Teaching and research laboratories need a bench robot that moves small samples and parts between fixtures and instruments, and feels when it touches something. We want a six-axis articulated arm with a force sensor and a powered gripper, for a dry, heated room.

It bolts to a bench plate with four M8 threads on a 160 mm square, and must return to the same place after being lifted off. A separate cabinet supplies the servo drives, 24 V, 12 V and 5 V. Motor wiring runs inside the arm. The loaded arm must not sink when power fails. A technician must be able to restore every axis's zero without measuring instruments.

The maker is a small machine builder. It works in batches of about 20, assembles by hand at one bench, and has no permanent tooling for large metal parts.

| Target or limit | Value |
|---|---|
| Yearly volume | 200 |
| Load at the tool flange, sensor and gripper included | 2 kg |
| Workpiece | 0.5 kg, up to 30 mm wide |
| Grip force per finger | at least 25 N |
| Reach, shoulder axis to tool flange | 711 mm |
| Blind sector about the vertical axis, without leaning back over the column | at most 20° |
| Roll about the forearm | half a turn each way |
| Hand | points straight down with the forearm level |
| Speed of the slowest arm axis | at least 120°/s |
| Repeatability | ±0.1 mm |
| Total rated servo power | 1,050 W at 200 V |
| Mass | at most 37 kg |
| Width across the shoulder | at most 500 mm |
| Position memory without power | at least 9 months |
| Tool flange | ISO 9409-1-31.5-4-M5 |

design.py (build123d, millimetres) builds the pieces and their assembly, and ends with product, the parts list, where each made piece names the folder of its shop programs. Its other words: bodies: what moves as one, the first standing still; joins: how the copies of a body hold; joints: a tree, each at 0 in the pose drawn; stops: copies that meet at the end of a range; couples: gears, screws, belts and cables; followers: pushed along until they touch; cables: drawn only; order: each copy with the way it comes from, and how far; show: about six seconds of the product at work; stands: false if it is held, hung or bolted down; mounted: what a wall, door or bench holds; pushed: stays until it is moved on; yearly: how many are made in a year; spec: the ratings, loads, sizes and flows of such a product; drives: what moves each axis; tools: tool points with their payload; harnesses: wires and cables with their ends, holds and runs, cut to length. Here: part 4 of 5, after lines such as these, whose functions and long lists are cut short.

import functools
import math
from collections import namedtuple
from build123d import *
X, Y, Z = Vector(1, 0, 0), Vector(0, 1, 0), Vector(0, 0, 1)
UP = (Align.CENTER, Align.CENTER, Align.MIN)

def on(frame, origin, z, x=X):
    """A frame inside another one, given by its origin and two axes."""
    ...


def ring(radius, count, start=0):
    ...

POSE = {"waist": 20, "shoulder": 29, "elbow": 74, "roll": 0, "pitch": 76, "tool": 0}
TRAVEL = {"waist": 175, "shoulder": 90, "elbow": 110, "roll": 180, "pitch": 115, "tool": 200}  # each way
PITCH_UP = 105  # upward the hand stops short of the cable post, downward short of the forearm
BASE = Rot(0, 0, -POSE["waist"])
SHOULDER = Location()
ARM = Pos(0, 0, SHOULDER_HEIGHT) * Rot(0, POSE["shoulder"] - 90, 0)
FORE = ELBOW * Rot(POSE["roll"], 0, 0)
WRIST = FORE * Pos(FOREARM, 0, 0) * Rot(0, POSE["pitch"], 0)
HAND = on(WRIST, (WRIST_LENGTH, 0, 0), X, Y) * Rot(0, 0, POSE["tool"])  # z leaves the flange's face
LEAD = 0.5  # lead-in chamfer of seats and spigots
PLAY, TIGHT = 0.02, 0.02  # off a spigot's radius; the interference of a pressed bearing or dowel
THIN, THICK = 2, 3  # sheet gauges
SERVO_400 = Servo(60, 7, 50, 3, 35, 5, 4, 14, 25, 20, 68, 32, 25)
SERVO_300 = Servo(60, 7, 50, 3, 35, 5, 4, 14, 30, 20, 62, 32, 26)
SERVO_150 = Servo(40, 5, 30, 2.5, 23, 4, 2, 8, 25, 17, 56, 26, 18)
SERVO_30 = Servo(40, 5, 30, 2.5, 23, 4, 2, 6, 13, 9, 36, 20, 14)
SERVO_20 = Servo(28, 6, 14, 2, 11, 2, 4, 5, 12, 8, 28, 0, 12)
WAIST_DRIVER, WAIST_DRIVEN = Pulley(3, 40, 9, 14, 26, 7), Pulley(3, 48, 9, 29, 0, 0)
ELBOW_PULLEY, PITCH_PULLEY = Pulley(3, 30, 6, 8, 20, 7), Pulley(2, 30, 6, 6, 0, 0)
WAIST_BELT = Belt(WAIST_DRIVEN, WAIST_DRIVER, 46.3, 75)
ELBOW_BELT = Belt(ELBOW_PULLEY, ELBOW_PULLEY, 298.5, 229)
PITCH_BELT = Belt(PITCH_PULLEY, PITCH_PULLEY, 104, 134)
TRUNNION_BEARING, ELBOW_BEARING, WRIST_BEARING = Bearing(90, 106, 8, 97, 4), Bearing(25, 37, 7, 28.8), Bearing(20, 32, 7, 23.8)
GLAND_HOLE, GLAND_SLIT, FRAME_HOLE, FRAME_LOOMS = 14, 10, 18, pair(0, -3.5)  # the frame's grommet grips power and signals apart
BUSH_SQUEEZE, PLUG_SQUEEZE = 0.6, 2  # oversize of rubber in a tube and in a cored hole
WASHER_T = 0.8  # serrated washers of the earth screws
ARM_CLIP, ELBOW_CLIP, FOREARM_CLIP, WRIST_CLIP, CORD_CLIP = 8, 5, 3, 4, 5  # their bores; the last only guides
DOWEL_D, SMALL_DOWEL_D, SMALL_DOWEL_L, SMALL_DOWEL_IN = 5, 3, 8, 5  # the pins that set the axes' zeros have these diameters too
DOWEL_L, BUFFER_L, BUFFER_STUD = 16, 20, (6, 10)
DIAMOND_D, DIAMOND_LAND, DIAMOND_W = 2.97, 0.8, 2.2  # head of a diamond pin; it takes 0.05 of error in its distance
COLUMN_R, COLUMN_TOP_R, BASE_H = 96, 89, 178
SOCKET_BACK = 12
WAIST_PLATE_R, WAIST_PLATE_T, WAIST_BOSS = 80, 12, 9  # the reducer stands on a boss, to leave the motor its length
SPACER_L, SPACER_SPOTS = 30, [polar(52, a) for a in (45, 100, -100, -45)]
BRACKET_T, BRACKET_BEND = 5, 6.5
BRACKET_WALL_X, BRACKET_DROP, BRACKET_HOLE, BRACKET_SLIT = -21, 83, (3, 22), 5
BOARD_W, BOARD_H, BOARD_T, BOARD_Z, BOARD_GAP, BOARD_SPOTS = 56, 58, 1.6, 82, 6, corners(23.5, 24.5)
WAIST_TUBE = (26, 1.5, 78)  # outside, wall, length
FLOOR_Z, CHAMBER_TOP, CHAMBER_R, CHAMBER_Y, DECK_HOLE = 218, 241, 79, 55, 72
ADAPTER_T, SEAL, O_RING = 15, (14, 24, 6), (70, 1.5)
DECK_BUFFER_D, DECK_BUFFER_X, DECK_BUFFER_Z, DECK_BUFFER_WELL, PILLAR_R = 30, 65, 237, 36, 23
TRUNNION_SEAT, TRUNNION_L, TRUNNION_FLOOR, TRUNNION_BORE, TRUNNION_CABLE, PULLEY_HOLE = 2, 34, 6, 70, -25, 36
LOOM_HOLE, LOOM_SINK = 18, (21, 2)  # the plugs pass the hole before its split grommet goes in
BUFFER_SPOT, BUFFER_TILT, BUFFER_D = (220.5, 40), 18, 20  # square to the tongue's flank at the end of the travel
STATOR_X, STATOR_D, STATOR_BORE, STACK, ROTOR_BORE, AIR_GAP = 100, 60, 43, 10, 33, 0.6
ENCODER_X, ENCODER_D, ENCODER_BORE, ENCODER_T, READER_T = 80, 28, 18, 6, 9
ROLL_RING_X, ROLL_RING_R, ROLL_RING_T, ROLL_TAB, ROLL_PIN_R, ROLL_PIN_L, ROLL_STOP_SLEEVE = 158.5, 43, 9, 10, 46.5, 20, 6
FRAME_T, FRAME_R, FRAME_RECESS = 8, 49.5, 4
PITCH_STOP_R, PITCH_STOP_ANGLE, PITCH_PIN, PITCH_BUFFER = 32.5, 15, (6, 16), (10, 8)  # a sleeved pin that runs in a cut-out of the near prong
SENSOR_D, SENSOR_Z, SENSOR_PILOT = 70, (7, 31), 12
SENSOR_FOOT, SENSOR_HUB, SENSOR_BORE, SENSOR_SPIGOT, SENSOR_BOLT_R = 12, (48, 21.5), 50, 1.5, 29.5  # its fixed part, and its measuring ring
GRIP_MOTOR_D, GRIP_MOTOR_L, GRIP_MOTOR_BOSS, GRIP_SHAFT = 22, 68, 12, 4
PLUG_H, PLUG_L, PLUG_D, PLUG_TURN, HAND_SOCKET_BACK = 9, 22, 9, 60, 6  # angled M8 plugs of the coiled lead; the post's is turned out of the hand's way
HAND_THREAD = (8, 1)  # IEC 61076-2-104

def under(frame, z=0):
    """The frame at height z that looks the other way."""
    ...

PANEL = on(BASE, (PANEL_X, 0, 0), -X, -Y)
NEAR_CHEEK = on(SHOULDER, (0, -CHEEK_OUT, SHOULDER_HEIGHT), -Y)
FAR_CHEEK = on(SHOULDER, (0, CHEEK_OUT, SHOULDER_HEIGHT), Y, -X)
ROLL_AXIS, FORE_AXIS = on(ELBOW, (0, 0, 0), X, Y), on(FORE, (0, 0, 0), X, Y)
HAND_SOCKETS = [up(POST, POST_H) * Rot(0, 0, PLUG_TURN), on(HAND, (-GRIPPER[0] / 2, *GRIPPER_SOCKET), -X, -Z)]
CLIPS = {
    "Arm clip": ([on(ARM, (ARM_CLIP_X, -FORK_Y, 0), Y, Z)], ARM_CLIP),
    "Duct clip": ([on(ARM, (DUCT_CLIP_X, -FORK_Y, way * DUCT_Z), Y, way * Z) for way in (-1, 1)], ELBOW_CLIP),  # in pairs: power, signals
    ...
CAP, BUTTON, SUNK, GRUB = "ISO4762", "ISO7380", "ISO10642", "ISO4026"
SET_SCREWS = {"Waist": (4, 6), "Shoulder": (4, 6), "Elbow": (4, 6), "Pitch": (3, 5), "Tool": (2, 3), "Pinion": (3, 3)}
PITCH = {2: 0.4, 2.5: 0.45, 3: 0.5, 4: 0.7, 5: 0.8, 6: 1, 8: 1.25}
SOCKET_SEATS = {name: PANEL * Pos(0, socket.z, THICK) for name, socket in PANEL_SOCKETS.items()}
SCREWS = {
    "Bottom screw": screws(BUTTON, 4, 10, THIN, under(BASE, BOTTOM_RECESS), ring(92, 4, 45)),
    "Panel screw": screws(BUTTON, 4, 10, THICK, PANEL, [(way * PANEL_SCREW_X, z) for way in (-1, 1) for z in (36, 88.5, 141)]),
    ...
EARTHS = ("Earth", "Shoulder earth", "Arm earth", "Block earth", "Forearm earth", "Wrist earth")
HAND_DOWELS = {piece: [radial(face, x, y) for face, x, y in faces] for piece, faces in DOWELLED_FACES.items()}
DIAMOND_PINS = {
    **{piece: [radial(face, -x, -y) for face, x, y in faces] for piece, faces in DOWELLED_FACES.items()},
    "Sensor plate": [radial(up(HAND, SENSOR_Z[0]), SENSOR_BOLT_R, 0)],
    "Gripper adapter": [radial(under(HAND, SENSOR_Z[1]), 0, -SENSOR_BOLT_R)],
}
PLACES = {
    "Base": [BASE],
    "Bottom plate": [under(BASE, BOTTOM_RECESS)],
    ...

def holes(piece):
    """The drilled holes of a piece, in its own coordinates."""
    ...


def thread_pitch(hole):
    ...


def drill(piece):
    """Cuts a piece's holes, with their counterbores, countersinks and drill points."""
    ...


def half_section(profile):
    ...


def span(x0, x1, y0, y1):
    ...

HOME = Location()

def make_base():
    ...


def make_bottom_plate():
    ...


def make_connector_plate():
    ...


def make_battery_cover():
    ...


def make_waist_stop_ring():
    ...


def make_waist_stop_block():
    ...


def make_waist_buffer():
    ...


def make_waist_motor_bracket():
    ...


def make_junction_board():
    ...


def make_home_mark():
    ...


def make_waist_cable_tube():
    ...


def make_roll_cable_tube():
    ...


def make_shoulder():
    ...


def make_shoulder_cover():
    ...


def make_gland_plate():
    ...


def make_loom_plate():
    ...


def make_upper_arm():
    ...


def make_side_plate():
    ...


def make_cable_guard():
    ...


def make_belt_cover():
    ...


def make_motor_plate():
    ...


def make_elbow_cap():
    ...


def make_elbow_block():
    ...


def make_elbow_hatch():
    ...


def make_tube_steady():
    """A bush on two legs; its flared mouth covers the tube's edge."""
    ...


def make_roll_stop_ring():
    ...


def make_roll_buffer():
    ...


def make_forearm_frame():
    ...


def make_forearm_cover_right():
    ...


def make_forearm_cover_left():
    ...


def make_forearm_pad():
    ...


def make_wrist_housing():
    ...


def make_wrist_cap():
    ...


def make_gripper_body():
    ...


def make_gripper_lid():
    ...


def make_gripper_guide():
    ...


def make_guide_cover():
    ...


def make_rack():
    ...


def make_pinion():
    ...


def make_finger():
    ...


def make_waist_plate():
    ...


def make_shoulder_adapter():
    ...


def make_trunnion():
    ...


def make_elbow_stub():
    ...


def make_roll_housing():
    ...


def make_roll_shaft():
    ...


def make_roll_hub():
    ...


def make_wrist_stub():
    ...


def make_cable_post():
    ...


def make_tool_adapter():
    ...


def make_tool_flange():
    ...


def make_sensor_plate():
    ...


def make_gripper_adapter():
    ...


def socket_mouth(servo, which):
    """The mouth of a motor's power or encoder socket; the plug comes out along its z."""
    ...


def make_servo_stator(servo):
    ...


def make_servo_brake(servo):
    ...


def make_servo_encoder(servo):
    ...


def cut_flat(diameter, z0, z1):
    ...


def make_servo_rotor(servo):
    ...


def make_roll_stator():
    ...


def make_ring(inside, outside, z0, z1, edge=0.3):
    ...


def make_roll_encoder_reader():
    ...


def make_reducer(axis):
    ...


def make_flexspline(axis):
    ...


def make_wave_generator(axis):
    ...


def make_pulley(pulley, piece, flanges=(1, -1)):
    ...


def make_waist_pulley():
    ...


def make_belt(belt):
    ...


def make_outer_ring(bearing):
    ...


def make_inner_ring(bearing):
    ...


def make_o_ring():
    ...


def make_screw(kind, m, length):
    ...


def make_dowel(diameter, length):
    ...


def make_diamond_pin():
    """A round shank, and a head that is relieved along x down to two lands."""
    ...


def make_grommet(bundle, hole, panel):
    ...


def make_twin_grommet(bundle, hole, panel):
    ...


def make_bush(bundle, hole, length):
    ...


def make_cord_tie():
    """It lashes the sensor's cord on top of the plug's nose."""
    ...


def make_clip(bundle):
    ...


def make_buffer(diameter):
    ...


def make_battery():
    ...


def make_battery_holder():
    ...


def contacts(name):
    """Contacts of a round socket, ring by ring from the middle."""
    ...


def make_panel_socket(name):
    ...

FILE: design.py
def make_hand_socket():
    with BuildPart() as socket:
        with BuildSketch():
            RegularPolygon(5.5, 6, major_radius=False)
        extrude(amount=THICK)
        with Locations((0, 0, -HAND_SOCKET_BACK)):
            Cylinder(HAND_THREAD[0] / 2, HAND_SOCKET_BACK + THICK + 4, align=UP)
    return socket.part


def make_hand_plug():
    with BuildPart() as plug:
        Cylinder(6, PLUG_H + 6, align=UP)
        fillet(plug.edges().sort_by(Axis.Z)[-1], 1)
        with Locations(on(HOME, (0, 0, PLUG_H), X, Y)):
            Cylinder(PLUG_D / 2, PLUG_L, align=UP)
        fillet(plug.edges().sort_by(Axis.X)[-1], 2)
        drill("Hand plug")
    return plug.part


SENSOR_LEAD = on(Rot(0, 0, -35), (0, SENSOR_D / 2 + 6, 7), Y)


def make_force_sensor():
    """Foot and hub are screwed to the robot; the measuring ring hangs on the hub by its flexure, and carries the gripper."""
    height = SENSOR_Z[1] - SENSOR_Z[0]
    r, pilot = SENSOR_D / 2, SENSOR_PILOT / 2 - PLAY
    hub, inside = SENSOR_HUB[0] / 2, SENSOR_BORE / 2
    with BuildPart() as sensor:
        revolve(half_section([(0, -2), (pilot, -2, LEAD), (pilot, 0), (r, 0, LEAD), (r, SENSOR_FOOT), (hub, SENSOR_FOOT), (hub, SENSOR_HUB[1]), (0, SENSOR_HUB[1])]), Axis.Z)
        revolve(half_section(span(hub, inside, SENSOR_FOOT + 3, SENSOR_FOOT + 6)), Axis.Z)
        revolve(half_section([(inside, SENSOR_FOOT + 0.5), (r, SENSOR_FOOT + 0.5), (r, height, LEAD), (inside, height, 0.3)]), Axis.Z)
        with Locations(under(SENSOR_LEAD)):
            Cylinder(3.5, 8, align=UP)
        drill("Force sensor")
    return sensor.part


def make_grip_motor():
    with BuildPart() as motor:
        revolve(half_section([(0, -GRIP_MOTOR_L), (GRIP_MOTOR_D / 2, -GRIP_MOTOR_L, 1), (GRIP_MOTOR_D / 2, 0), (GRIP_MOTOR_BOSS / 2 - PLAY, 0), (GRIP_MOTOR_BOSS / 2 - PLAY, 2, 0.3), (0, 2)]), Axis.Z)
        Hole(GRIP_SHAFT / 2 + 0.03, 10)
        drill("Grip motor")
    return motor.part


def make_grip_motor_shaft():
    with BuildPart() as shaft:
        revolve(half_section([(0, -9.9), (GRIP_SHAFT / 2, -9.9), (GRIP_SHAFT / 2, 16, 0.3), (0, 16)]), Axis.Z)
        cut_flat(GRIP_SHAFT, 4, 16)
    return shaft.part


def copies(name, piece):
    return [place * piece for place in PLACES[name]]


def fasteners(name):
    return copies(name, make_screw(*SCREWS[name][:3]))


if __name__ == "__main__":
    assembly = Compound(children=[
        *copies("Base", make_base()),  # Base
        *copies("Bottom plate", make_bottom_plate()),  # Bottom plate
        *copies("Connector plate", make_connector_plate()),  # Connector plate
        *copies("Battery cover", make_battery_cover()),  # Battery cover
        *copies("Home mark", make_home_mark()),  # Home mark
        *copies("Waist plate", make_waist_plate()),  # Waist plate
        *copies("Waist stop ring", make_waist_stop_ring()),  # Waist stop ring
        *copies("Waist stop block", make_waist_stop_block()),  # Waist stop block
        *copies("Waist buffer", make_waist_buffer()),  # Waist buffer
        *copies("Waist motor bracket", make_waist_motor_bracket()),  # Waist motor bracket
        *copies("Junction board", make_junction_board()),  # Junction board
        *copies("Waist cable tube", make_waist_cable_tube()),  # Waist cable tube
        *copies("Shoulder", make_shoulder()),  # Shoulder
        *copies("Shoulder cover", make_shoulder_cover()),  # Shoulder cover
        *copies("Gland plate", make_gland_plate()),  # Gland plate
        *copies("Shoulder adapter", make_shoulder_adapter()),  # Shoulder adapter
        *copies("Trunnion", make_trunnion()),  # Trunnion
        *copies("Loom plate", make_loom_plate()),  # Loom plate
        *copies("Upper arm", make_upper_arm()),  # Upper arm
        *copies("Side plate", make_side_plate()),  # Side plate
        *copies("Cable guard", make_cable_guard()),  # Cable guard
        *copies("Belt cover", make_belt_cover()),  # Belt cover
        *copies("Motor plate", make_motor_plate()),  # Motor plate
        *copies("Elbow cap", make_elbow_cap()),  # Elbow cap
        *copies("Elbow block", make_elbow_block()),  # Elbow block
        *copies("Elbow stub", make_elbow_stub()),  # Elbow stub
        *copies("Elbow hatch", make_elbow_hatch()),  # Elbow hatch
        *copies("Roll housing", make_roll_housing()),  # Roll housing
        *copies("Roll shaft", make_roll_shaft()),  # Roll shaft
        *copies("Roll hub", make_roll_hub()),  # Roll hub
        *copies("Roll cable tube", make_roll_cable_tube()),  # Roll cable tube
        *copies("Tube steady", make_tube_steady()),  # Tube steady
        *copies("Roll stop ring", make_roll_stop_ring()),  # Roll stop ring
        *copies("Roll buffer", make_roll_buffer()),  # Roll buffer
        *copies("Forearm frame", make_forearm_frame()),  # Forearm frame
        *copies("Forearm cover right", make_forearm_cover_right()),  # Forearm cover right
        *copies("Forearm cover left", make_forearm_cover_left()),  # Forearm cover left
        *copies("Forearm pad", make_forearm_pad()),  # Forearm pad
        *copies("Cable post", make_cable_post()),  # Cable post
        *copies("Wrist stub", make_wrist_stub()),  # Wrist stub
        *copies("Wrist housing", make_wrist_housing()),  # Wrist housing
        *copies("Wrist cap", make_wrist_cap()),  # Wrist cap
        *copies("Tool adapter", make_tool_adapter()),  # Tool adapter
        *copies("Tool flange", make_tool_flange()),  # Tool flange
        *copies("Sensor plate", make_sensor_plate()),  # Sensor plate
        *copies("Gripper adapter", make_gripper_adapter()),  # Gripper adapter
        *copies("Gripper body", make_gripper_body()),  # Gripper body
        *copies("Gripper lid", make_gripper_lid()),  # Gripper lid
        *copies("Gripper guide", make_gripper_guide()),  # Gripper guide
        *copies("Guide cover", make_guide_cover()),  # Guide cover
        *copies("Pinion", make_pinion()),  # Pinion
        *copies("Rack", make_rack()),  # Rack
        *copies("Finger", make_finger()),  # Finger
        *copies("Waist motor", make_servo_stator(SERVO_400)),  # Waist motor
        *copies("Waist brake", make_servo_brake(SERVO_400)),  # Waist brake
        *copies("Waist encoder", make_servo_encoder(SERVO_400)),  # Waist encoder
        *copies("Waist rotor", make_servo_rotor(SERVO_400)),  # Waist rotor
        *copies("Shoulder motor", make_servo_stator(SERVO_300)),  # Shoulder motor
        *copies("Shoulder brake", make_servo_brake(SERVO_300)),  # Shoulder brake
        *copies("Shoulder encoder", make_servo_encoder(SERVO_300)),  # Shoulder encoder
        *copies("Shoulder rotor", make_servo_rotor(SERVO_300)),  # Shoulder rotor
        *copies("Elbow motor", make_servo_stator(SERVO_150)),  # Elbow motor
        *copies("Elbow brake", make_servo_brake(SERVO_150)),  # Elbow brake
        *copies("Elbow encoder", make_servo_encoder(SERVO_150)),  # Elbow encoder
        *copies("Elbow rotor", make_servo_rotor(SERVO_150)),  # Elbow rotor
        *copies("Pitch motor", make_servo_stator(SERVO_30)),  # Pitch motor
        *copies("Pitch brake", make_servo_brake(SERVO_30)),  # Pitch brake
        *copies("Pitch encoder", make_servo_encoder(SERVO_30)),  # Pitch encoder
        *copies("Pitch rotor", make_servo_rotor(SERVO_30)),  # Pitch rotor
        *copies("Tool motor", make_servo_stator(SERVO_20)),  # Tool motor
        *copies("Tool encoder", make_servo_encoder(SERVO_20)),  # Tool encoder
        *copies("Tool rotor", make_servo_rotor(SERVO_20)),  # Tool rotor
        *copies("Roll stator", make_roll_stator()),  # Roll stator
        *copies("Roll rotor", make_ring(ROTOR_BORE, STATOR_BORE - 2 * AIR_GAP, -0.5, STACK + 0.5)),  # Roll rotor
        *copies("Roll encoder ring", make_ring(ENCODER_BORE, ENCODER_D, 0, ENCODER_T)),  # Roll encoder ring
        *copies("Roll encoder reader", make_roll_encoder_reader()),  # Roll encoder reader
        *copies("Waist reducer", make_reducer("Waist")),  # Waist reducer
        *copies("Waist flexspline", make_flexspline("Waist")),  # Waist flexspline
        *copies("Waist wave generator", make_wave_generator("Waist")),  # Waist wave generator
        *copies("Shoulder reducer", make_reducer("Shoulder")),  # Shoulder reducer
        *copies("Shoulder flexspline", make_flexspline("Shoulder")),  # Shoulder flexspline
        *copies("Shoulder wave generator", make_wave_generator("Shoulder")),  # Shoulder wave generator
        *copies("Elbow reducer", make_reducer("Elbow")),  # Elbow reducer
        *copies("Elbow flexspline", make_flexspline("Elbow")),  # Elbow flexspline
        *copies("Elbow wave generator", make_wave_generator("Elbow")),  # Elbow wave generator
        *copies("Roll reducer", make_reducer("Roll")),  # Roll reducer
        *copies("Roll flexspline", make_flexspline("Roll")),  # Roll flexspline
        *copies("Roll wave generator", make_wave_generator("Roll")),  # Roll wave generator
        *copies("Pitch reducer", make_reducer("Pitch")),  # Pitch reducer
        *copies("Pitch flexspline", make_flexspline("Pitch")),  # Pitch flexspline
        *copies("Pitch wave generator", make_wave_generator("Pitch")),  # Pitch wave generator
        *copies("Tool reducer", make_reducer("Tool")),  # Tool reducer
        *copies("Tool flexspline", make_flexspline("Tool")),  # Tool flexspline
        *copies("Tool wave generator", make_wave_generator("Tool")),  # Tool wave generator
        *copies("Waist pulley", make_waist_pulley()),  # Waist pulley
        *copies("Waist motor pulley", make_pulley(WAIST_DRIVER, "Waist motor pulley")),  # Waist motor pulley
        *copies("Elbow pulley", make_pulley(ELBOW_PULLEY, "Elbow pulley")),  # Elbow pulley
        *copies("Elbow motor pulley", make_pulley(ELBOW_PULLEY, "Elbow motor pulley", [1])),  # Elbow motor pulley
        *copies("Pitch pulley", make_pulley(PITCH_PULLEY, "Pitch pulley")),  # Pitch pulley
        *copies("Waist belt", make_belt(WAIST_BELT)),  # Waist belt
        *copies("Elbow belt", make_belt(ELBOW_BELT)),  # Elbow belt
        *copies("Pitch belt", make_belt(PITCH_BELT)),  # Pitch belt
        *copies("Waist set screw", make_screw(GRUB, *SET_SCREWS["Waist"])),  # Waist set screw
        *copies("Shoulder set screw", make_screw(GRUB, *SET_SCREWS["Shoulder"])),  # Shoulder set screw
        *copies("Elbow set screw", make_screw(GRUB, *SET_SCREWS["Elbow"])),  # Elbow set screw
        *copies("Pitch set screw", make_screw(GRUB, *SET_SCREWS["Pitch"])),  # Pitch set screw
        *copies("Tool set screw", make_screw(GRUB, *SET_SCREWS["Tool"])),  # Tool set screw
        *copies("Pinion set screw", make_screw(GRUB, *SET_SCREWS["Pinion"])),  # Pinion set screw
        *copies("Trunnion bearing outer", make_outer_ring(TRUNNION_BEARING)),  # Trunnion bearing outer
        *copies("Trunnion bearing inner", make_inner_ring(TRUNNION_BEARING)),  # Trunnion bearing inner
        *copies("Elbow bearing outer", make_outer_ring(ELBOW_BEARING)),  # Elbow bearing outer
        *copies("Elbow bearing inner", make_inner_ring(ELBOW_BEARING)),  # Elbow bearing inner
        *copies("Wrist bearing outer", make_outer_ring(WRIST_BEARING)),  # Wrist bearing outer
        *copies("Wrist bearing inner", make_inner_ring(WRIST_BEARING)),  # Wrist bearing inner
        *copies("Shoulder seal ring", make_o_ring()),  # Shoulder seal ring
        *copies("Shoulder shaft seal", make_ring(*SEAL[:2], 0, SEAL[2])),  # Shoulder shaft seal
        *copies("Base dowel", make_dowel(DOWEL_D, DOWEL_L)),  # Base dowel
        *copies("Roll stop pin", make_dowel(DOWEL_D, ROLL_PIN_L)),  # Roll stop pin
        *copies("Pitch stop pin", make_dowel(*PITCH_PIN)),  # Pitch stop pin
        *copies("Hand dowel", make_dowel(SMALL_DOWEL_D, SMALL_DOWEL_L)),  # Hand dowel
        *copies("Diamond pin", make_diamond_pin()),  # Diamond pin
        *copies("Arm dowel", make_dowel(DOWEL_D, DOWEL_L)),  # Arm dowel
        *copies("Flange dowel", make_dowel(DOWEL_D, 12)),  # Flange dowel
        *copies("Bracket spacer", make_ring(5.3, 10, 0, SPACER_L)),  # Bracket spacer
        *copies("Board spacer", make_ring(3.2, 6, 0, BOARD_GAP)),  # Board spacer
        *copies("Roll stop sleeve", make_ring(3.2, ROLL_STOP_SLEEVE, 0, ROLL_STOP_SLEEVE)),  # Roll stop sleeve
        *copies("Earth washer", make_ring(4.3, 8, 0, WASHER_T, 0.1)),  # Earth washer
        *copies("Shoulder earth washer", make_ring(4.3, 8, 0, WASHER_T, 0.1)),  # Shoulder earth washer
        *copies("Arm earth washer", make_ring(4.3, 8, 0, WASHER_T, 0.1)),  # Arm earth washer
        *copies("Block earth washer", make_ring(3.2, 6, 0, WASHER_T, 0.1)),  # Block earth washer
        *copies("Forearm earth washer", make_ring(3.2, 6, 0, WASHER_T, 0.1)),  # Forearm earth washer
        *copies("Wrist earth washer", make_ring(3.2, 6, 0, WASHER_T, 0.1)),  # Wrist earth washer
        *copies("Shoulder buffer", make_buffer(DECK_BUFFER_D)),  # Shoulder buffer
        *copies("Elbow buffer", make_buffer(BUFFER_D)),  # Elbow buffer
        *copies("Pitch buffer", make_ring(PITCH_PIN[0] - BUSH_SQUEEZE / 2, PITCH_BUFFER[0], 0, PITCH_BUFFER[1])),  # Pitch buffer
        *copies("Waist cable bush", make_bush(19, WAIST_TUBE[0] - 2 * WAIST_TUBE[1] + BUSH_SQUEEZE, 8)),  # Waist cable bush
        *copies("Deck plug", make_bush(0, DECK_HOLE + PLUG_SQUEEZE, 2.5)),  # Deck plug
        *copies("Bracket grommet", make_grommet(18, BRACKET_HOLE[1], BRACKET_T)),  # Bracket grommet
        *copies("Motor grommet", make_grommet(5, GLAND_HOLE, THIN)),  # Motor grommet
        *copies("Shoulder grommet", make_grommet(10, GLAND_HOLE, THIN)),  # Shoulder grommet
        *copies("Trunnion grommet", make_grommet(8, LOOM_HOLE, TRUNNION_FLOOR - LOOM_SINK[1])),  # Trunnion grommet
        *copies("Forearm grommet", make_twin_grommet(4, FRAME_HOLE + BUSH_SQUEEZE, FRAME_T - FRAME_RECESS)),  # Forearm grommet
        *copies("Arm clip", make_clip(ARM_CLIP)),  # Arm clip
        *copies("Duct clip", make_clip(ELBOW_CLIP)),  # Duct clip
        *copies("Cap clip", make_clip(ELBOW_CLIP)),  # Cap clip
        *copies("Elbow clip", make_clip(ELBOW_CLIP)),  # Elbow clip
        *copies("Bay clip", make_clip(WRIST_CLIP)),  # Bay clip
        *copies("Forearm clip", make_clip(FOREARM_CLIP)),  # Forearm clip
        *copies("Wrist clip", make_clip(WRIST_CLIP)),  # Wrist clip
        *copies("Cord clip", make_clip(CORD_CLIP)),  # Cord clip
        *copies("Cord tie", make_cord_tie()),  # Cord tie
        *copies("Battery holder", make_battery_holder()),  # Battery holder
        *copies("Battery", make_battery()),  # Battery
        *copies("Power socket", make_panel_socket("Power socket")),  # Power socket
        *copies("Signal socket", make_panel_socket("Signal socket")),  # Signal socket
        *copies("Hand socket", make_hand_socket()),  # Hand socket
        *copies("Hand plug", make_hand_plug()),  # Hand plug
        *copies("Force sensor", make_force_sensor()),  # Force sensor
        *copies("Grip motor", make_grip_motor()),  # Grip motor
        *copies("Grip motor shaft", make_grip_motor_shaft()),  # Grip motor shaft
        *fasteners("Bottom screw"),  # Bottom screw
        *fasteners("Panel screw"),  # Panel screw
        *fasteners("Battery cover screw"),  # Battery cover screw
        *fasteners("Battery holder screw"),  # Battery holder screw
        *fasteners("Socket screw"),  # Socket screw
        *fasteners("Waist plate screw"),  # Waist plate screw
        *fasteners("Waist stop screw"),  # Waist stop screw
        *fasteners("Waist reducer screw"),  # Waist reducer screw
        *fasteners("Bracket screw"),  # Bracket screw
        *fasteners("Waist motor screw"),  # Waist motor screw
        *fasteners("Waist pulley screw"),  # Waist pulley screw
        *fasteners("Board screw"),  # Board screw
        *fasteners("Earth screw"),  # Earth screw
        *fasteners("Waist output screw"),  # Waist output screw
        *fasteners("Shoulder reducer screw"),  # Shoulder reducer screw
        *fasteners("Shoulder motor screw"),  # Shoulder motor screw
        *fasteners("Shoulder cover screw"),  # Shoulder cover screw
        *fasteners("Gland screw"),  # Gland screw
        *fasteners("Shoulder output screw"),  # Shoulder output screw
        *fasteners("Side screw"),  # Side screw
        *fasteners("Arm clip screw"),  # Arm clip screw
        *fasteners("Duct clip screw"),  # Duct clip screw
        *fasteners("Cap clip screw"),  # Cap clip screw
        *fasteners("Shoulder earth screw"),  # Shoulder earth screw
        *fasteners("Arm earth screw"),  # Arm earth screw
        *fasteners("Loom plate screw"),  # Loom plate screw
        *fasteners("Cord clip screw"),  # Cord clip screw
        *fasteners("Flank screw"),  # Flank screw
        *fasteners("Guard screw"),  # Guard screw
        *fasteners("Trunnion screw"),  # Trunnion screw
        *fasteners("Elbow motor screw"),  # Elbow motor screw
        *fasteners("Elbow plate screw"),  # Elbow plate screw
        *fasteners("Elbow reducer screw"),  # Elbow reducer screw
        *fasteners("Belt cover screw"),  # Belt cover screw
        *fasteners("Elbow cap screw"),  # Elbow cap screw
        *fasteners("Elbow output screw"),  # Elbow output screw
        *fasteners("Elbow stub screw"),  # Elbow stub screw
        *fasteners("Elbow clip screw"),  # Elbow clip screw
        *fasteners("Block earth screw"),  # Block earth screw
        *fasteners("Hatch screw"),  # Hatch screw
        *fasteners("Roll housing screw"),  # Roll housing screw
        *fasteners("Roll reducer screw"),  # Roll reducer screw
        *fasteners("Roll stop screw"),  # Roll stop screw
        *fasteners("Roll shaft screw"),  # Roll shaft screw
        *fasteners("Reader screw"),  # Reader screw
        *fasteners("Steady screw"),  # Steady screw
        *fasteners("Roll output screw"),  # Roll output screw
        *fasteners("Frame screw"),  # Frame screw
        *fasteners("Pitch reducer screw"),  # Pitch reducer screw
        *fasteners("Pitch motor screw"),  # Pitch motor screw
        *fasteners("Pitch plate screw"),  # Pitch plate screw
        *fasteners("Wrist stub screw"),  # Wrist stub screw
        *fasteners("Forearm clip screw"),  # Forearm clip screw
        *fasteners("Bay clip screw"),  # Bay clip screw
        *fasteners("Wrist clip screw"),  # Wrist clip screw
        *fasteners("Forearm earth screw"),  # Forearm earth screw
        *fasteners("Forearm cover screw"),  # Forearm cover screw
        *fasteners("Post screw"),  # Post screw
        *fasteners("Pad screw"),  # Pad screw
        *fasteners("Pitch output screw"),  # Pitch output screw
        *fasteners("Wrist cap screw"),  # Wrist cap screw
        *fasteners("Wrist earth screw"),  # Wrist earth screw
        *fasteners("Tool reducer screw"),  # Tool reducer screw
        *fasteners("Grease screw"),  # Grease screw
        *fasteners("Tool motor screw"),  # Tool motor screw
        *fasteners("Flange screw"),  # Flange screw
        *fasteners("Sensor plate screw"),  # Sensor plate screw
        *fasteners("Sensor screw"),  # Sensor screw
        *fasteners("Gripper adapter screw"),  # Gripper adapter screw
        *fasteners("Gripper body screw"),  # Gripper body screw
        *fasteners("Gripper lid screw"),  # Gripper lid screw
        *fasteners("Grip motor screw"),  # Grip motor screw
        *fasteners("Guide screw"),  # Guide screw
        *fasteners("Guide cover screw"),  # Guide cover screw
        *fasteners("Finger screw"),  # Finger screw
    ])


# ---------------------------------------------------------------- product
def every(*names):
    """All copies of these pieces; a name with a number is that one copy."""
    return [copy for name in names for copy in ([f"{name}-{k + 1}" for k in range(len(PLACES[name]))] if name in PLACES else [name])]


def frame_of(copy):
    name, _, number = copy.rpartition("-")
    return PLACES[name][int(number) - 1]


def point(frame, x=0, y=0, z=0):
    return [round(v, 4) for v in (frame * Pos(x, y, z)).position]


def heading(frame, way=Z):
    return [round(v, 7) for v in (frame * Pos(way)).position - frame.position]


def put(*names, way=Z, travel=80, which=slice(None)):
    """A step of the assembly; way is where the pieces come from, in the first one's own frame."""
    group = every(*names)[which]
    return {"put": group, "from": heading(frame_of(group[0]), way), "travel": travel}


def drive_in(name, which=slice(None), reach=2):
    return put(name, travel=SCREWS[name].length + reach if name in SCREWS else 8, which=which)


def put_group(name, frame, way, travel):
    return {"put": [f"@{name}"], "from": heading(frame, way), "travel": travel}


def dowels_in(*pieces):
    hosts = [piece for pins in (HAND_DOWELS, DIAMOND_PINS) for piece, seats in pins.items() for _ in seats]
    return [copy for copy, host in zip(every("Hand dowel", "Diamond pin"), hosts) if host in pieces]


def dowelled(piece, *steps):
    """A group of a piece and the small dowels that are pressed into it."""
    return {"group": piece.lower(), "steps": [{"put": every(piece)}, *[put(copy, travel=10) for copy in dowels_in(piece)], *steps]}


def earthed(name, which=slice(None)):
    return [put(f"{name} washer", travel=10, which=which), drive_in(f"{name} screw", which)]


def clips_on(*names, reach=2):
    return [step for name in names for step in (put(name), drive_in(f"{name} screw", reach=reach))]


def motor(axis):
    return [f"{axis} {part}" for part in ("motor", "brake", "encoder", "rotor") if f"{axis} {part}" in PLACES]


def reducer(axis):
    return [f"{axis} {part}" for part in ("reducer", "flexspline", "wave generator")]


def threads(piece):
    return [{"male": False, "d": h.d, "pitch": thread_pitch(h), "from": point(h.place), "to": point(h.place, z=-h.depth)} for h in holes(piece) if h.kind == "tapped"]


def stud(m, pitch, z0, z1):
    return {"male": True, "d": m, "pitch": pitch, "from": [0, 0, z0], "to": [0, 0, z1]}


def bought(name, material, finish, grams):
    return {"bought": name, "material": material, "finish": finish, "grams": grams}


CAST, BAR, SHEET, STEEL, NYLON, URETHANE = "aluminium A356", "aluminium 6061-T6", "steel DC01", "steel C45", "PA12", "polyurethane rubber, 95 Shore A"
BLACK, WHITE, ANODISED = "#17171a paint", "#e4e2da paint", "black anodised"
MADE = {
    (CAST, BLACK): ["Base", "Shoulder"],
    (CAST, WHITE): ["Upper arm", "Elbow block", "Forearm frame"],
    (BAR, WHITE): ["Side plate", "Elbow cap", "Roll hub"],
    (BAR, ANODISED): ["Waist stop ring", "Roll stop ring", "Cable post", "Wrist housing", "Tool adapter", "Sensor plate", "Gripper body", "Gripper guide"],
    (BAR, "aluminium"): ["Shoulder adapter", "Trunnion", "Roll housing", "Gripper adapter", "Finger"],
    ("aluminium 5052-H32", "aluminium"): ["Home mark", "Gripper lid"],
    ("aluminium 5052-H32", WHITE): ["Belt cover"],
    (SHEET, BLACK): ["Bottom plate", "Connector plate", "Battery cover"],
    (SHEET, "blackened steel"): ["Guide cover"],
    ("mild steel S235", WHITE): ["Elbow hatch"],
    (SHEET, "zinc steel"): ["Gland plate", "Loom plate", "Cable guard"],
    ("mild steel S235", "zinc steel"): ["Waist motor bracket", "Motor plate"],
    (STEEL, "blackened steel"): ["Waist plate", "Waist stop block", "Elbow stub", "Wrist stub", "Roll shaft", "Tool flange", "Pinion"],
    ("brass C360", "brass"): ["Rack"],
    (NYLON, BLACK): ["Forearm pad", "Wrist cap"],
    (NYLON, "white plastic"): ["Tube steady"],
    ("ABS V0", "#17171a plastic"): ["Shoulder cover"],
    ("ABS V0", "#e4e2da plastic"): ["Forearm cover right", "Forearm cover left"],
    ("PC", "black plastic"): ["Waist cable tube"],
    ("stainless steel 304", "stainless steel"): ["Roll cable tube"],
    ("FR4", "green"): ["Junction board"],
    ("rubber PU", "black rubber"): ["Waist buffer", "Roll buffer"],
}
MOTORS = {  # grams of stator, brake, encoder and rotor
    "Waist": ("AC servo motor 400 W, 200 V, 1.27 N m, 3000 rpm, shaft 14 x 25, 24 V brake 1.5 N m, absolute encoder", (960, 380, 90, 400)),
    "Shoulder": ("AC servo motor 300 W, 200 V, 0.95 N m, 3000 rpm, 24 V brake 1.5 N m, absolute encoder", (870, 380, 90, 370)),
    "Elbow": ("AC servo motor 150 W, 200 V, 0.48 N m, 3000 rpm, 24 V brake 0.48 N m, absolute encoder", (420, 190, 50, 140)),
    "Pitch": ("AC servo motor 30 W, 200 V, 0.095 N m, 3000 rpm, 24 V brake 0.16 N m, absolute encoder", (220, 120, 30, 60)),
    "Tool": ("AC servo motor 20 W, 200 V, 0.048 N m, 4000 rpm, absolute encoder", (90, 15, 30)),
}
REDUCERS = {  # grams of housing, output and wave generator
    "Waist": ("strain wave reducer, hollow unit 25, 100 to 1, 67 N m, bore 29, crossed roller output bearing", (1428, 420, 200)),
    "Shoulder": ("strain wave reducer, housed high-torque unit 25, 120 to 1, 87 N m, crossed roller output bearing", (900, 430, 170)),
    "Elbow": ("strain wave reducer, flat unit 20 with input shaft, 100 to 1, 28 N m, crossed roller output bearing", (380, 190, 80)),
    "Roll": ("strain wave reducer, hollow unit 17, 100 to 1, 24 N m, bore 19, crossed roller output bearing", (680, 200, 120)),
    "Pitch": ("strain wave reducer, flat unit 14 with input shaft, 100 to 1, 5.4 N m, crossed roller output bearing", (130, 80, 40)),
    "Tool": ("strain wave reducer, housed unit 11, 80 to 1, 4.5 N m, crossed roller output bearing", (100, 35, 15)),
}
BEARINGS = {"Trunnion": ("thin section deep groove ball bearing 90 x 106 x 8, sealed", (80, 55)), "Elbow": ("BEARING 6805", ()), "Wrist": ("BEARING 6804", ())}
BRIGHT_SCREWS = ("Side screw", "Guard screw", "Elbow cap screw", "Belt cover screw", "Hatch screw", "Forearm cover screw", "Cord clip screw", "Gripper lid screw", "Grease screw",
                 *[f"{name} screw" for name in EARTHS])
PIECES = {
    **{name: {"folder": name.lower().replace(" ", "_"), "material": material, "finish": finish} for (material, finish), names in MADE.items() for name in names},
    **{piece: bought(name, "steel", "bright steel" if "rotor" in piece else "#8a2a22 plastic" if "encoder" in piece else "dark grey paint", grams)
       for axis, (name, masses) in MOTORS.items() for piece, grams in zip(motor(axis), masses)},
    **{piece: bought(name, "alloy steel", "blackened steel" if piece == "Tool reducer" else "grey steel" if "reducer" in piece else "bright steel", grams)
       for axis, (name, masses) in REDUCERS.items() for piece, grams in zip(reducer(axis), masses)},
    **{f"{where} bearing {part}": bought(name, "bearing steel", "ground steel", masses[k]) if masses else {"bought": name}
       for where, (name, masses) in BEARINGS.items() for k, part in enumerate(("outer", "inner"))},
    **{f"Roll {part}": bought("frameless AC servo motor 60 x 10, bore 33, 150 W, 200 V, 0.5 N m, potted winding", "steel", finish, grams)
       for part, finish, grams in (("stator", "black plastic", 138), ("rotor", "grey steel", 44))},
    **{f"Roll encoder {part}": bought("magnetic encoder ring and reader 28, bore 18, absolute, 5 V", "steel", finish, grams) for part, finish, grams in (("ring", "grey steel", 18), ("reader", "black plastic", 6))},
    "Waist pulley": bought("timing pulley HTD 3M, 48 teeth, 9 mm belt, bolt-on, bore 29", "aluminium 6061", "aluminium", 27),
    "Waist motor pulley": bought("timing pulley HTD 3M, 40 teeth, 9 mm belt, bore 14", "aluminium 6061", "aluminium", 36),
    "Elbow pulley": bought("timing pulley HTD 3M, 30 teeth, 6 mm belt, bore 8", "aluminium 6061", "aluminium", 18),
    "Elbow motor pulley": bought("timing pulley HTD 3M, 30 teeth, 6 mm belt, bore 8, one flange", "aluminium 6061", "aluminium", 17),
    "Pitch pulley": bought("timing pulley GT2, 30 teeth, 6 mm belt, bore 6, without hub", "aluminium 6061", "aluminium", 6),
    **{f"{axis} belt": {**bought(f"timing belt round-tooth {b.driver.pitch} mm, {b.driver.belt} wide, endless, {b.teeth * b.driver.pitch} long, {b.teeth} teeth", "rubber", "black rubber", grams), "flexible": True}
       for axis, b, grams in (("Waist", WAIST_BELT, 5), ("Elbow", ELBOW_BELT, 9), ("Pitch", PITCH_BELT, 2))},
    **{f"{where} set screw": {"bought": f"{GRUB} M{m}x{length}"} for where, (m, length) in SET_SCREWS.items()},
    **{name: {"bought": f"{s.kind} M{s.m}x{s.length}", **({"finish": "zinc steel"} if name in BRIGHT_SCREWS else {})} for name, s in SCREWS.items()},
    "Shoulder seal ring": {"bought": f"ORING {O_RING[0]}x{O_RING[1]}"},
    "Shoulder shaft seal": bought("radial shaft seal 14 x 24 x 6", "rubber NBR", "black rubber", 4),
    "Roll stop pin": {"bought": f"ISO2338 {DOWEL_D}x{ROLL_PIN_L}"},
    "Pitch stop pin": {"bought": "ISO2338 {}x{}".format(*PITCH_PIN)},
    "Hand dowel": {"bought": f"ISO2338 {SMALL_DOWEL_D}x{SMALL_DOWEL_L}"},
    **{name: {"bought": f"ISO2338 {DOWEL_D}x{DOWEL_L}"} for name in ("Base dowel", "Arm dowel")},
    "Flange dowel": {"bought": "ISO2338 5x12"},
    "Diamond pin": bought(f"diamond locating pin, shank {SMALL_DOWEL_D} m6 x {SMALL_DOWEL_IN}, head {DIAMOND_D} x {SMALL_DOWEL_L - SMALL_DOWEL_IN}, hardened and ground", "steel", "ground steel", 0.4),
    **{f"{name} washer": bought("serrated lock washer DIN 6798 A 4.3", "spring steel", "zinc steel", 0.2) for name in EARTHS[:3]},
    **{f"{name} washer": bought("serrated lock washer DIN 6798 A 3.2", "spring steel", "zinc steel", 0.1) for name in EARTHS[3:]},
    "Bracket grommet": bought("split rubber grommet 22 x 18, 5 mm panel", "rubber", "black rubber", 1),
    "Bracket spacer": bought("spacer sleeve 5.3 x 10 x 30", "steel", "zinc steel", 13),
    "Board spacer": bought("spacer sleeve 3.2 x 6 x 6", "brass", "nickel", 1),
    "Roll stop sleeve": bought("spacer sleeve 3.2 x 6 x 6", "steel", "zinc steel", 1),
    **{name: {**bought(f"polyurethane buffer {d} x {BUFFER_L} with M6 stud, 95 Shore A, {rate} N/mm", URETHANE, "black rubber", grams), "threads": [stud(BUFFER_STUD[0], PITCH[BUFFER_STUD[0]], 0, -BUFFER_STUD[1])]}
       for name, d, rate, grams in (("Shoulder buffer", DECK_BUFFER_D, 1500, 28), ("Elbow buffer", BUFFER_D, 600, 13))},
    "Pitch buffer": bought("polyurethane buffer sleeve 6 x 10 x 8, 95 Shore A", URETHANE, "black rubber", 0.5),
    "Waist cable bush": bought("rubber cable bush 23 x 19", "rubber", "black rubber", 3),
    "Deck plug": bought("rubber blanking plug for a 72 mm hole", "rubber", "black rubber", 26),
    "Motor grommet": bought("split rubber grommet 14 x 5, 2 mm panel", "rubber", "black rubber", 1),
    "Shoulder grommet": bought("split rubber grommet 14 x 10, 2 mm panel", "rubber", "black rubber", 1),
    "Trunnion grommet": bought("split rubber grommet 18 x 8, 4 mm panel", "rubber", "black rubber", 2),
    "Forearm grommet": bought("split rubber grommet 18 with two holes of 4, 4 mm panel", "rubber", "black rubber", 2),
    **{name: bought(f"nylon P-clip {bundle} mm, 8 wide, M3", "PA6", "black plastic", 0.6) for name, (_, bundle) in CLIPS.items()},
    "Cord tie": {**bought("nylon cable tie 2.5 x 100", "PA6", "white plastic", 0.2), "flexible": True},
    "Battery": bought("lithium thionyl chloride primary cell ER14505, AA, 3.6 V, 2.6 Ah", "steel", "#6b3fa0 plastic", 18),
    "Battery holder": bought("holder for one AA cell, with leads", "PP", "black plastic", 5),
    "Power socket": bought("circular flange connector, shell 28, 26 pins, 500 V, 13 A, leading earth", "aluminium", "nickel", 85),
    "Signal socket": bought("circular flange connector, 37 pins, 60 V, 5 A", "aluminium", "nickel", 45),
    "Hand socket": {**bought("circular connector M8 x 1, 8 pins, panel, with leads, 30 V, 1.5 A", "brass", "nickel", 5), "threads": [stud(*HAND_THREAD, 0, -HAND_SOCKET_BACK), stud(*HAND_THREAD, THICK, THICK + 4)]},
    "Hand plug": bought("circular plug M8 x 1, 8 pins, angled, on a screened coiled cord, 30 V, 1.5 A", "PA6", "black plastic", 6),
    "Force sensor": bought("six-axis force sensor 70 x 24, 100 N", "aluminium", ANODISED, 180),
    "Grip motor": bought("planetary gear motor 22 mm, 12 V, 53 rpm, 0.6 N m, encoder", "steel", "grey steel", 108),
    "Grip motor shaft": bought("planetary gear motor 22 mm, 12 V, 53 rpm, 0.6 N m, encoder", "steel", "bright steel", 3),
}
for _name, _entry in PIECES.items():
    if threads(_name):
        _entry["threads"] = threads(_name)

BODIES = {
    "base": every("Base"),
    "waist input": every("Waist wave generator", "Waist pulley", "Waist pulley screw"),
    "waist rotor": every("Waist rotor", "Waist motor pulley", "Waist set screw"),
    "waist stop": every("Waist stop ring"),
    "shoulder": every("Shoulder", "Waist flexspline", "Waist output screw", "Home mark-2", "Waist cable tube", "Waist cable bush", "Deck plug", "Gland plate", "Gland screw",
                      "Motor grommet", "Shoulder grommet-1", "Shoulder cover", "Shoulder cover screw", "Shoulder reducer", "Shoulder reducer screw", "Shoulder seal ring", "Shoulder shaft seal",
                      "Shoulder adapter", *motor("Shoulder")[:-1], "Shoulder motor screw", "Shoulder buffer", "Shoulder earth washer", "Shoulder earth screw", "Trunnion bearing outer"),
    "shoulder rotor": every("Shoulder rotor", "Shoulder wave generator", "Shoulder set screw"),
    "upper arm": every("Upper arm", "Side plate", "Side screw", "Arm dowel", "Shoulder flexspline", "Shoulder output screw", "Trunnion", "Trunnion screw", "Trunnion bearing inner", "Loom plate",
                       "Loom plate screw", "Shoulder grommet-2", "Trunnion grommet", "Cable guard", "Guard screw", "Cord clip", "Cord clip screw", "Arm clip", "Arm clip screw", "Duct clip", "Duct clip screw",
                       "Flank screw", "Cap clip", "Cap clip screw", "Arm earth washer", "Arm earth screw", "Belt cover", "Belt cover screw", "Motor plate-1", *motor("Elbow")[:-1],
                       "Elbow motor screw", "Elbow plate screw", "Elbow belt", "Elbow reducer", "Elbow reducer screw", "Elbow buffer", "Elbow cap", "Elbow cap screw", "Elbow bearing outer"),
    "elbow input": every("Elbow wave generator", "Elbow pulley", "Elbow set screw-1"),
    "elbow rotor": every("Elbow rotor", "Elbow motor pulley", "Elbow set screw-2"),
    "elbow block": every("Elbow block", "Elbow flexspline", "Elbow output screw", "Elbow stub", "Elbow stub screw", "Elbow bearing inner", "Elbow clip", "Elbow clip screw", "Elbow hatch", "Hatch screw",
                         "Block earth washer", "Block earth screw", "Roll housing", "Roll housing screw", "Roll stator", "Roll encoder reader", "Reader screw", "Roll reducer", "Roll reducer screw",
                         "Roll stop sleeve", "Roll stop screw", "Tube steady", "Steady screw"),
    "roll stop": every("Roll stop ring", "Roll buffer"),
    "roll rotor": every("Roll shaft", "Roll rotor", "Roll encoder ring", "Roll wave generator", "Roll shaft screw"),
    "forearm": every("Forearm frame", "Frame screw", "Roll hub", "Roll flexspline", "Roll output screw", "Roll cable tube", "Forearm cover right", "Forearm cover left", "Forearm cover screw",
                     "Forearm grommet", "Forearm clip", "Forearm clip screw", "Cable post", "Post screw", "Hand socket-1", "Hand plug-1", "Forearm pad", "Pad screw", "Motor plate-2",
                     *motor("Pitch")[:-1], "Pitch motor screw", "Pitch plate screw", "Pitch belt", "Pitch reducer", "Pitch reducer screw", "Wrist stub", "Wrist stub screw", "Wrist bearing inner",
                     "Roll stop pin", "Forearm earth washer", "Forearm earth screw", "Cord tie", "Bay clip", "Bay clip screw"),
    "pitch input": every("Pitch wave generator", "Pitch pulley-1", "Pitch set screw-1"),
    "pitch rotor": every("Pitch rotor", "Pitch pulley-2", "Pitch set screw-2"),

    "wrist": every("Wrist housing", "Wrist cap", "Wrist cap screw", "Wrist bearing outer", "Pitch flexspline", "Pitch output screw", "Tool adapter", *motor("Tool")[:-1], "Tool motor screw",
                   "Tool reducer", "Tool reducer screw", "Grease screw", "Pitch stop pin", "Pitch buffer", "Wrist earth washer", "Wrist earth screw", "Wrist clip", "Wrist clip screw", *dowels_in("Wrist housing")),
    "tool rotor": every("Tool rotor", "Tool wave generator", "Tool set screw"),
    "hand": every("Tool flange", "Tool flexspline", "Flange screw", "Flange dowel", "Sensor plate", "Sensor plate screw", "Force sensor", "Sensor screw", "Gripper adapter", "Gripper adapter screw",
                  "Gripper body", "Gripper body screw", "Hand socket-2", "Hand plug-2", "Gripper guide", "Guide screw", "Grip motor", "Grip motor screw", "Guide cover", "Guide cover screw",
                  "Gripper lid", "Gripper lid screw", *dowels_in("Sensor plate", "Gripper adapter", "Gripper body")),
    "pinion": every("Pinion", "Pinion set screw", "Grip motor shaft"),
    "front jaw": every("Rack-1", "Finger-1", "Finger screw-1", "Finger screw-2"),
    "rear jaw": every("Rack-2", "Finger-2", "Finger screw-3", "Finger screw-4"),
}


def hinge(name, parent, child, frame, way=Z):
    joint = {"name": name, "type": "hinge", "on": parent, "moves": child, "at": point(frame), "axis": heading(frame, way)}
    return {**joint, "range": [-(PITCH_UP if name == "pitch" else TRAVEL[name]) - POSE[name], TRAVEL[name] - POSE[name]]} if name in TRAVEL else joint


def spindle(name, parent, copy, way=Z):
    return hinge(name, parent, name, frame_of(copy), way)


def geared(follows, axis, ratio):
    return {"follows": follows, "drive": axis, "ratio": -ratio, "between": [f"{axis.title()} wave generator-1", f"{axis.title()} flexspline-1"], "unit": True}


# The belts are endless: each is laid in slack, and tightened by sliding its motor in the slots
# The elbow motor's pulley has no leading flange, and goes into its belt while the far pulley is still off.
ORDER = [
    {"put": ["Base-1"]}, put("Base dowel"),
    {"group": "waist motor", "steps": [
        {"put": ["Waist motor bracket-1"]}, put("Bracket grommet"), put(*motor("Waist"), way=-Z), drive_in("Waist motor screw"), put("Waist motor pulley"), drive_in("Waist set screw"),
        {"put": ["Waist belt-1"], "in_place": "threaded"}]},
    {"group": "waist drive", "steps": [
        {"put": ["Waist plate-1"]}, put(*reducer("Waist")), drive_in("Waist reducer screw"), put("Waist pulley", way=-Z), drive_in("Waist pulley screw"),
        put("Bracket spacer", way=-Z), put_group("waist motor", BASE, -Z, 80), drive_in("Bracket screw")]},
    {"put": ["@waist drive"], "path": [[0, 0, WAIST_PLATE_T + 1], point(BASE, -16), [0, 0, BASE_H]]},
    drive_in("Waist plate screw"), put("Waist stop block"), drive_in("Waist stop screw"), put("Waist buffer"), put("Waist stop ring"),
    put("Board spacer", travel=100), put("Junction board", travel=100), drive_in("Board screw"), put("Battery holder"), drive_in("Battery holder screw"),
    {"group": "shoulder", "steps": [{"put": ["Shoulder-1"]}, put("Shoulder buffer"), put("Waist cable tube")]},
    put_group("shoulder", SHOULDER, Z, 100), drive_in("Waist output screw"), put("Waist cable bush"), put("Deck plug"),
    {"group": "roll rotor", "steps": [
        {"put": every(*reducer("Roll"))}, put("Roll shaft", way=-Z), drive_in("Roll shaft screw"), put("Roll rotor", way=-Z)]},
    {"group": "roll drive", "steps": [
        {"put": ["Roll housing-1"]}, put("Roll stator"), put_group("roll rotor", ROLL_AXIS, Z, 90), drive_in("Roll reducer screw"), put("Roll stop sleeve"), drive_in("Roll stop screw"),
        put("Roll encoder ring", "Roll encoder reader", way=-Z), drive_in("Reader screw"), put("Tube steady"), drive_in("Steady screw")]},
    {"group": "roll stop", "steps": [{"put": ["Roll stop ring-1"]}, put("Roll buffer", way=-Z)]},
    {"group": "roll hub", "steps": [{"put": ["Roll hub-1"]}, put("Roll stop pin"), put("Roll cable tube")]},
    dowelled("Wrist housing", put("Pitch stop pin")),
    {"group": "pitch motor", "steps": [
        {"put": ["Motor plate-2"]}, put(*motor("Pitch"), way=-Z), drive_in("Pitch motor screw"), put("Pitch pulley-2"), drive_in("Pitch set screw-2")]},
    {"group": "tool motor", "steps": [
        {"put": ["Tool adapter-1"]}, put(*motor("Tool"), way=-Z), drive_in("Tool motor screw"), put("Tool wave generator"), drive_in("Tool set screw")]},
    {"group": "cable post", "steps": [{"put": ["Cable post-1"]}, put("Hand socket-1")]},
    {"group": "forearm", "steps": [
        {"put": ["Elbow block-1"]}, put_group("roll drive", ROLL_AXIS, Z, 70), drive_in("Roll housing screw"), put_group("roll stop", ROLL_AXIS, Z, 80),
        put_group("roll hub", ROLL_AXIS, Z, 110), drive_in("Roll output screw"), put("Forearm frame", way=X), drive_in("Frame screw"),
        put_group("wrist housing", WRIST, Z, 110), put(*reducer("Pitch"), way=-Z), drive_in("Pitch reducer screw"), drive_in("Pitch output screw", reach=60),
        put("Wrist bearing outer", "Wrist bearing inner", way=-Z), put("Wrist stub", way=-Z), drive_in("Wrist stub screw"), put("Pitch buffer"), put("Pitch pulley-1"), drive_in("Pitch set screw-1"),
        put_group("pitch motor", FORE, Y, 100), {"put": ["Pitch belt-1"], "in_place": "threaded"}, drive_in("Pitch plate screw"),
        put_group("tool motor", HAND, Z, 60), put(*reducer("Tool")[:2]), drive_in("Tool reducer screw"), drive_in("Grease screw"), put("Tool flange"), drive_in("Flange screw"),
        put_group("cable post", FORE, Z, 40), drive_in("Post screw"), *earthed("Block earth"), *earthed("Forearm earth"), *earthed("Wrist earth"),
        {"put": ["Forearm grommet-1"], "path": [heading(FORE, 10 * X), heading(FORE, 60 * Z)]},
        put("Wrist clip", way=-Y, travel=20), drive_in("Wrist clip screw"), *clips_on("Forearm clip", "Bay clip", "Elbow clip"), put("Forearm pad"), drive_in("Pad screw")]},
    {"group": "side plate", "steps": [
        {"put": ["Side plate-1"]}, put("Elbow bearing outer", "Elbow bearing inner", way=-Z), put("Cable guard", way=-Z), drive_in("Guard screw")]},
    {"group": "upper arm", "steps": [
        {"put": ["Upper arm-1"]}, put("Elbow buffer-1", travel=20), put("Elbow buffer-2", travel=20), put("Arm dowel"), put(*reducer("Elbow")), drive_in("Elbow reducer screw"),
        put_group("forearm", ARM, -Y, 80), drive_in("Elbow output screw"), put("Elbow stub"), drive_in("Elbow stub screw"), put_group("side plate", ARM, -Y, 60), drive_in("Side screw")]},
    put_group("upper arm", ARM, X, 200),
    put(*reducer("Shoulder")[:2], way=-Z), drive_in("Shoulder output screw"), put("Shoulder seal ring", way=-Z),
    {"group": "shoulder motor", "steps": [
        {"put": ["Shoulder adapter-1"]}, put("Shoulder shaft seal", way=-Z), put(*motor("Shoulder"), way=-Z), drive_in("Shoulder motor screw"), put("Shoulder wave generator"), drive_in("Shoulder set screw")]},
    put_group("shoulder motor", NEAR_CHEEK, Z, 60), drive_in("Shoulder reducer screw"),
    {"group": "trunnion", "steps": [{"put": ["Trunnion-1"]}, put("Trunnion bearing outer", "Trunnion bearing inner", way=-Z)]},
    put_group("trunnion", FAR_CHEEK, Z, 60), drive_in("Trunnion screw"), {"put": ["Elbow belt-1"], "in_place": "threaded"},
    {"group": "elbow motor", "steps": [
        {"put": ["Motor plate-1"]}, put(*motor("Elbow"), way=-Z), drive_in("Elbow motor screw"), put("Elbow motor pulley", way=-Z), drive_in("Elbow set screw-2")]},
    put_group("elbow motor", FAR_CHEEK, Z, 80), put("Elbow pulley", way=-Z), drive_in("Elbow set screw-1"), drive_in("Elbow plate screw", reach=110),
    *earthed("Shoulder earth"), *earthed("Arm earth"), put("Trunnion grommet", travel=40), put("Loom plate", travel=20), drive_in("Loom plate screw"),
    put("Shoulder grommet-2", travel=20), *clips_on("Cap clip"), *clips_on("Duct clip", "Arm clip", reach=70), put("Belt cover"), drive_in("Belt cover screw"),
    {"group": "connector plate", "steps": [{"put": ["Connector plate-1"]}, put("Power socket", "Signal socket"), drive_in("Socket screw"), *earthed("Earth", slice(1, 2))]},
    *earthed("Earth", slice(1)), put_group("connector plate", PANEL, Z, 45), drive_in("Panel screw"),
    put("Bottom plate"), drive_in("Bottom screw"), put("Battery", way=Y), put("Battery cover"), drive_in("Battery cover screw"),
    *[step for k in (0, 1) for step in (put(f"Gland plate-{k + 1}", travel=20), drive_in("Gland screw", slice(2 * k, 2 * k + 2)))],
    put("Motor grommet", travel=20), put("Shoulder grommet-1", travel=20),
    *[step for k in (0, 1) for step in (put(f"Shoulder cover-{k + 1}", travel=160), drive_in("Shoulder cover screw", slice(4 * k, 4 * k + 4)),
                                        put(f"Elbow cap-{k + 1}"), drive_in("Elbow cap screw", slice(3 * k, 3 * k + 3)))],
    put("Elbow hatch", travel=20), drive_in("Hatch screw"), put("Wrist cap", way=-X), drive_in("Wrist cap screw"),
    put("Forearm cover right", way=-Y), drive_in("Forearm cover screw", slice(2)), put("Forearm cover left", way=Y), drive_in("Forearm cover screw", slice(2, 4)),
    put("Home mark-1", way=X), put("Home mark-2", way=X),
    dowelled("Sensor plate", put("Flange dowel", way=-Z)),
    put_group("sensor plate", HAND, Z, 40), drive_in("Sensor plate screw"), put("Force sensor"), drive_in("Sensor screw"),
    {"group": "pinion", "steps": [{"put": ["Pinion-1"]}, drive_in("Pinion set screw")]},  # only started here, and tightened through the guide's side hole
    dowelled("Gripper body", put("Hand socket-2")), dowelled("Gripper adapter"),
    {"group": "gripper", "steps": [
        {"put": ["Gripper guide-1"]}, put("Grip motor", "Grip motor shaft", way=-Z), drive_in("Grip motor screw"), put_group("pinion", HAND, Z, 30),
        put_group("gripper body", HAND, -Z, 80), drive_in("Guide screw"), put("Gripper lid"), drive_in("Gripper lid screw"),
        put("Rack"), put("Guide cover"), drive_in("Guide cover screw"), put("Finger"), drive_in("Finger screw"), put_group("gripper adapter", HAND, -Z, 40), drive_in("Gripper body screw")]},
    put_group("gripper", HAND, Z, 40), drive_in("Gripper adapter screw", reach=160), put("Hand plug-1"), put("Hand plug-2"),
    {"put": ["Cord tie-1"], "in_place": "tied"}, put("Cord clip", travel=20), drive_in("Cord clip screw"), drive_in("Flank screw"),
]

# ---------------------------------------------------------------- wiring
# The controller stands in a cabinet of its own; its two cables end at the sockets in the base. It holds, with a fuse for each rail:
#   200 V three-phase: one servo driver for each of the six motors (2.6 A rated, 5.2 A peak at most), by the power socket, which takes nothing else but earth;
#   24 V, 1.2 A: one output for each of the four brakes, which close without current, by the signal socket and the junction board;
#   12 V, 0.6 A: the gripper motor's bridge, by the same way and the coiled lead;
#   5 V, 0.5 A: the encoders and their RS-485 pairs, by the same way, twisted and screened; a 3.6 V cell keeps the turn counts for a year without power;
#   the stop button, whose contactor cuts the 200 V and the 24 V. The force sensor has its own cable to its amplifier.
# Base, connector plate, shoulder, upper arm, side plate, elbow block, forearm and wrist each have an earth screw on bare metal.
AXES = list(TRAVEL)
MOTOR_WIRES = {"waist": (22, 2.6), "shoulder": (22, 2.2), "elbow": (22, 1.3), "roll": (26, 1.2), "pitch": (26, 0.4), "tool": (26, 0.3)}  # AWG, amps
BRAKED = ("waist", "shoulder", "elbow", "pitch")
DATA_CABLE, BACKUP_AMPS = {"kind": "1x2x0.05 screened robot cable", "d": 2.6}, 0.00005
SLEEVE, SCREEN = "grey braid", "copper braid"  # loose enough for the wires to slide inside; the copper is soldered to the drain wires at the arm's plugs
Lead = namedtuple("Lead", "unit net colour amps gauge data", defaults=(False,))  # data: a wire of a twisted pair, or its drain


def phases(axis):
    gauge, amps = MOTOR_WIRES[axis]
    leads = [Lead(axis, f"{axis.upper()}_{phase}", colour, amps, gauge) for phase, colour in zip("UVW", ("red", "white", "black"))]
    return leads if axis == "roll" else [*leads, earth(axis, gauge)]


def earth(unit, gauge):
    return Lead(unit, "PE", "green-yellow", 0, gauge)


def brake(axis):
    return [Lead(axis, f"{axis.upper()}_BRAKE{pole}", "yellow", 0.3, 26) for pole in "+-" if axis in BRAKED]


def linked(unit, data, *supplies):
    """Supply, data pair and drain of an encoder."""
    return [*[Lead(unit, *lead, 28) for lead in (("+5V", "red", 0.07), ("GND", "black", 0.07), *supplies)],
            *[Lead(unit, *lead, 28, True) for lead in ((data[0], "blue", 0.01), (data[1], "violet", 0.01), ("SCREEN", "screen", 0))]]


def encoder(axis):
    return linked(axis, (f"{axis.upper()}_DP", f"{axis.upper()}_DN"), ("VBAT", "orange", BACKUP_AMPS))


def signals(axes):
    return [lead for axis in axes for lead in (*encoder(axis), *brake(axis))]


HAND_LEADS = [Lead("hand", "GRIP+", "brown", 0.6, 26), Lead("hand", "GRIP-", "white", 0.6, 26), *linked("hand", ("GRIP_A", "GRIP_B"))]  # pin 8, in the sockets' middle, is spare
NEAR_LEADS, FAR_LEADS = signals(AXES[:3]), [*signals(AXES[3:]), *HAND_LEADS]
SUPPLY_LEADS = [[Lead(unit, *lead, 26) for lead in (("VIN", "red", 0.25), ("GND", "black", 0.25), ("SCREEN", "grey", 0))] for unit in ("first", "second")]
SIGNAL_LEADS = [*SUPPLY_LEADS[0], *[lead._replace(gauge=26) for lead in (*NEAR_LEADS, *FAR_LEADS) if lead.net not in ("+5V", "GND", "VBAT", "SCREEN")], *SUPPLY_LEADS[1]]
CELL_LEADS = [Lead("cell", net, colour, len(AXES) * BACKUP_AMPS, 26) for net, colour in (("CELL", "red"), ("GND", "black"))]
POWER_LEADS = [earth("shoulder", 18), *[lead for axis in AXES for lead in phases(axis)]]
PINS = {  # what each end of a harness carries, from pin 1 onward
    **{f"{unit} earth": [earth(unit, 18)] for unit in ("base", "plate", "shoulder")}, "block earth": [earth("block", 20)],
    "power": [earth("base", 18), earth("plate", 18), *POWER_LEADS], "base power": POWER_LEADS,
    "forearm power": [earth("block", 20), *phases("roll"), *phases("tool")], "pitch power": [*phases("pitch"), *brake("pitch")],
    "forearm signal": [*encoder("roll"), *encoder("pitch")], "wrist signal": [*encoder("tool"), *HAND_LEADS],
    **{f"{axis} motor": [*phases(axis), *brake(axis)] for axis in AXES},
    **{f"{axis} encoder": encoder(axis) for axis in AXES},
    "J1": NEAR_LEADS, "J2": SIGNAL_LEADS, "J3": FAR_LEADS, "J4": CELL_LEADS, "signal": SIGNAL_LEADS, "cell": CELL_LEADS,
    "stator": phases("roll"), **dict.fromkeys(("hand", "socket", "plug", "grip motor"), HAND_LEADS),
}


def wire(lead):
    colour = "grey" if lead.net == "SCREEN" else "twisted pair " * lead.data + lead.colour
    return f"AWG{lead.gauge} PTFE flex 600 V {colour}"


def connected(cabled=False, **ends):
    """The wires from each named end to those listed with it; cabled: each data pair is a screened cable of its own."""
    wires, cables = [], []
    for start, stop in ((start.replace("_", " "), stop) for start, stops in ends.items() for stop in stops):
        cores = {}
        for lead, a, b in ((lead, str(PINS[start].index(lead) + 1), str(k)) for k, lead in enumerate(PINS[stop], 1) if lead in PINS[start]):
            if cabled and lead.data:
                cores.setdefault(lead.unit, []).append([lead.net, a, b, lead.colour, lead.amps])
            else:
                wires.append([lead.net, f"{start}.{a}", f"{stop}.{b}", wire(lead), lead.amps])
        cables += [{**DATA_CABLE, "from": start, "to": stop, "cores": group} for group in cores.values()]
    return {"wires": wires, "cables": cables}


def earth_chain(gauge, *ends):
    """The earth wire from link to link; each lug is of the size for two wires, so that loosening one leaves the others earthed."""
    return [["PE", f"{a}.1", f"{b}.1", wire(earth(b, gauge)), 0] for a, b in zip(ends, ends[1:])]


def end(copy, by, frame, **more):
    return {"on": copy, "by": by, "at": point(frame), "out": heading(frame), "row": heading(frame, X), **more}


def inline(body, by, frame, mates, **more):
    return {"body": body, "by": by, "at": point(frame), "out": heading(frame), "row": heading(frame, X), "mates": mates, **more}


def on_board(ref):
    return {ref: {"board": "Junction board-1", "ref": ref}}


def solder_cups(name):
    socket = f"{name.title()} socket"
    back = under(SOCKET_SEATS[socket], -SOCKET_BACK)
    return {name: end(f"{socket}-1", "solder", back, pins={str(k): point(back, x, -y) for k, (x, y) in enumerate(contacts(socket)[:len(PINS[name])], 1)})}


def hand_pins(k):
    back = under(HAND_SOCKETS[k], -HAND_SOCKET_BACK)
    return end(f"Hand socket-{k + 1}", "lead", back, pins={str(n): point(back, x, y) for n, (x, y) in enumerate(ring(1.8, len(HAND_LEADS)), 1)})


def lug(name, way, k=0):
    return end(f"{name} screw-{k + 1}", f"ring M{SCREWS[f'{name} screw'].m}", on(PLACES[f"{name} washer"][k], (0, 0, 0), way, Z))


def motor_plugs(axis, servo, *only):
    copy = f"{axis.title()} {'brake' if servo.brake else 'encoder'}-1"
    kinds = {"motor": ("Micro-Fit 2x3" if servo.brake else "Micro-Fit 2x2", "power"), "encoder": ("JST GH 6", "encoder")}
    return {f"{axis} {kind}": end(copy, kinds[kind][0], frame_of(copy) * socket_mouth(servo, kinds[kind][1])) for kind in only or kinds}


def plugs(axes, *kinds):
    return [f"{axis} {kind}" for axis in axes for kind in kinds]
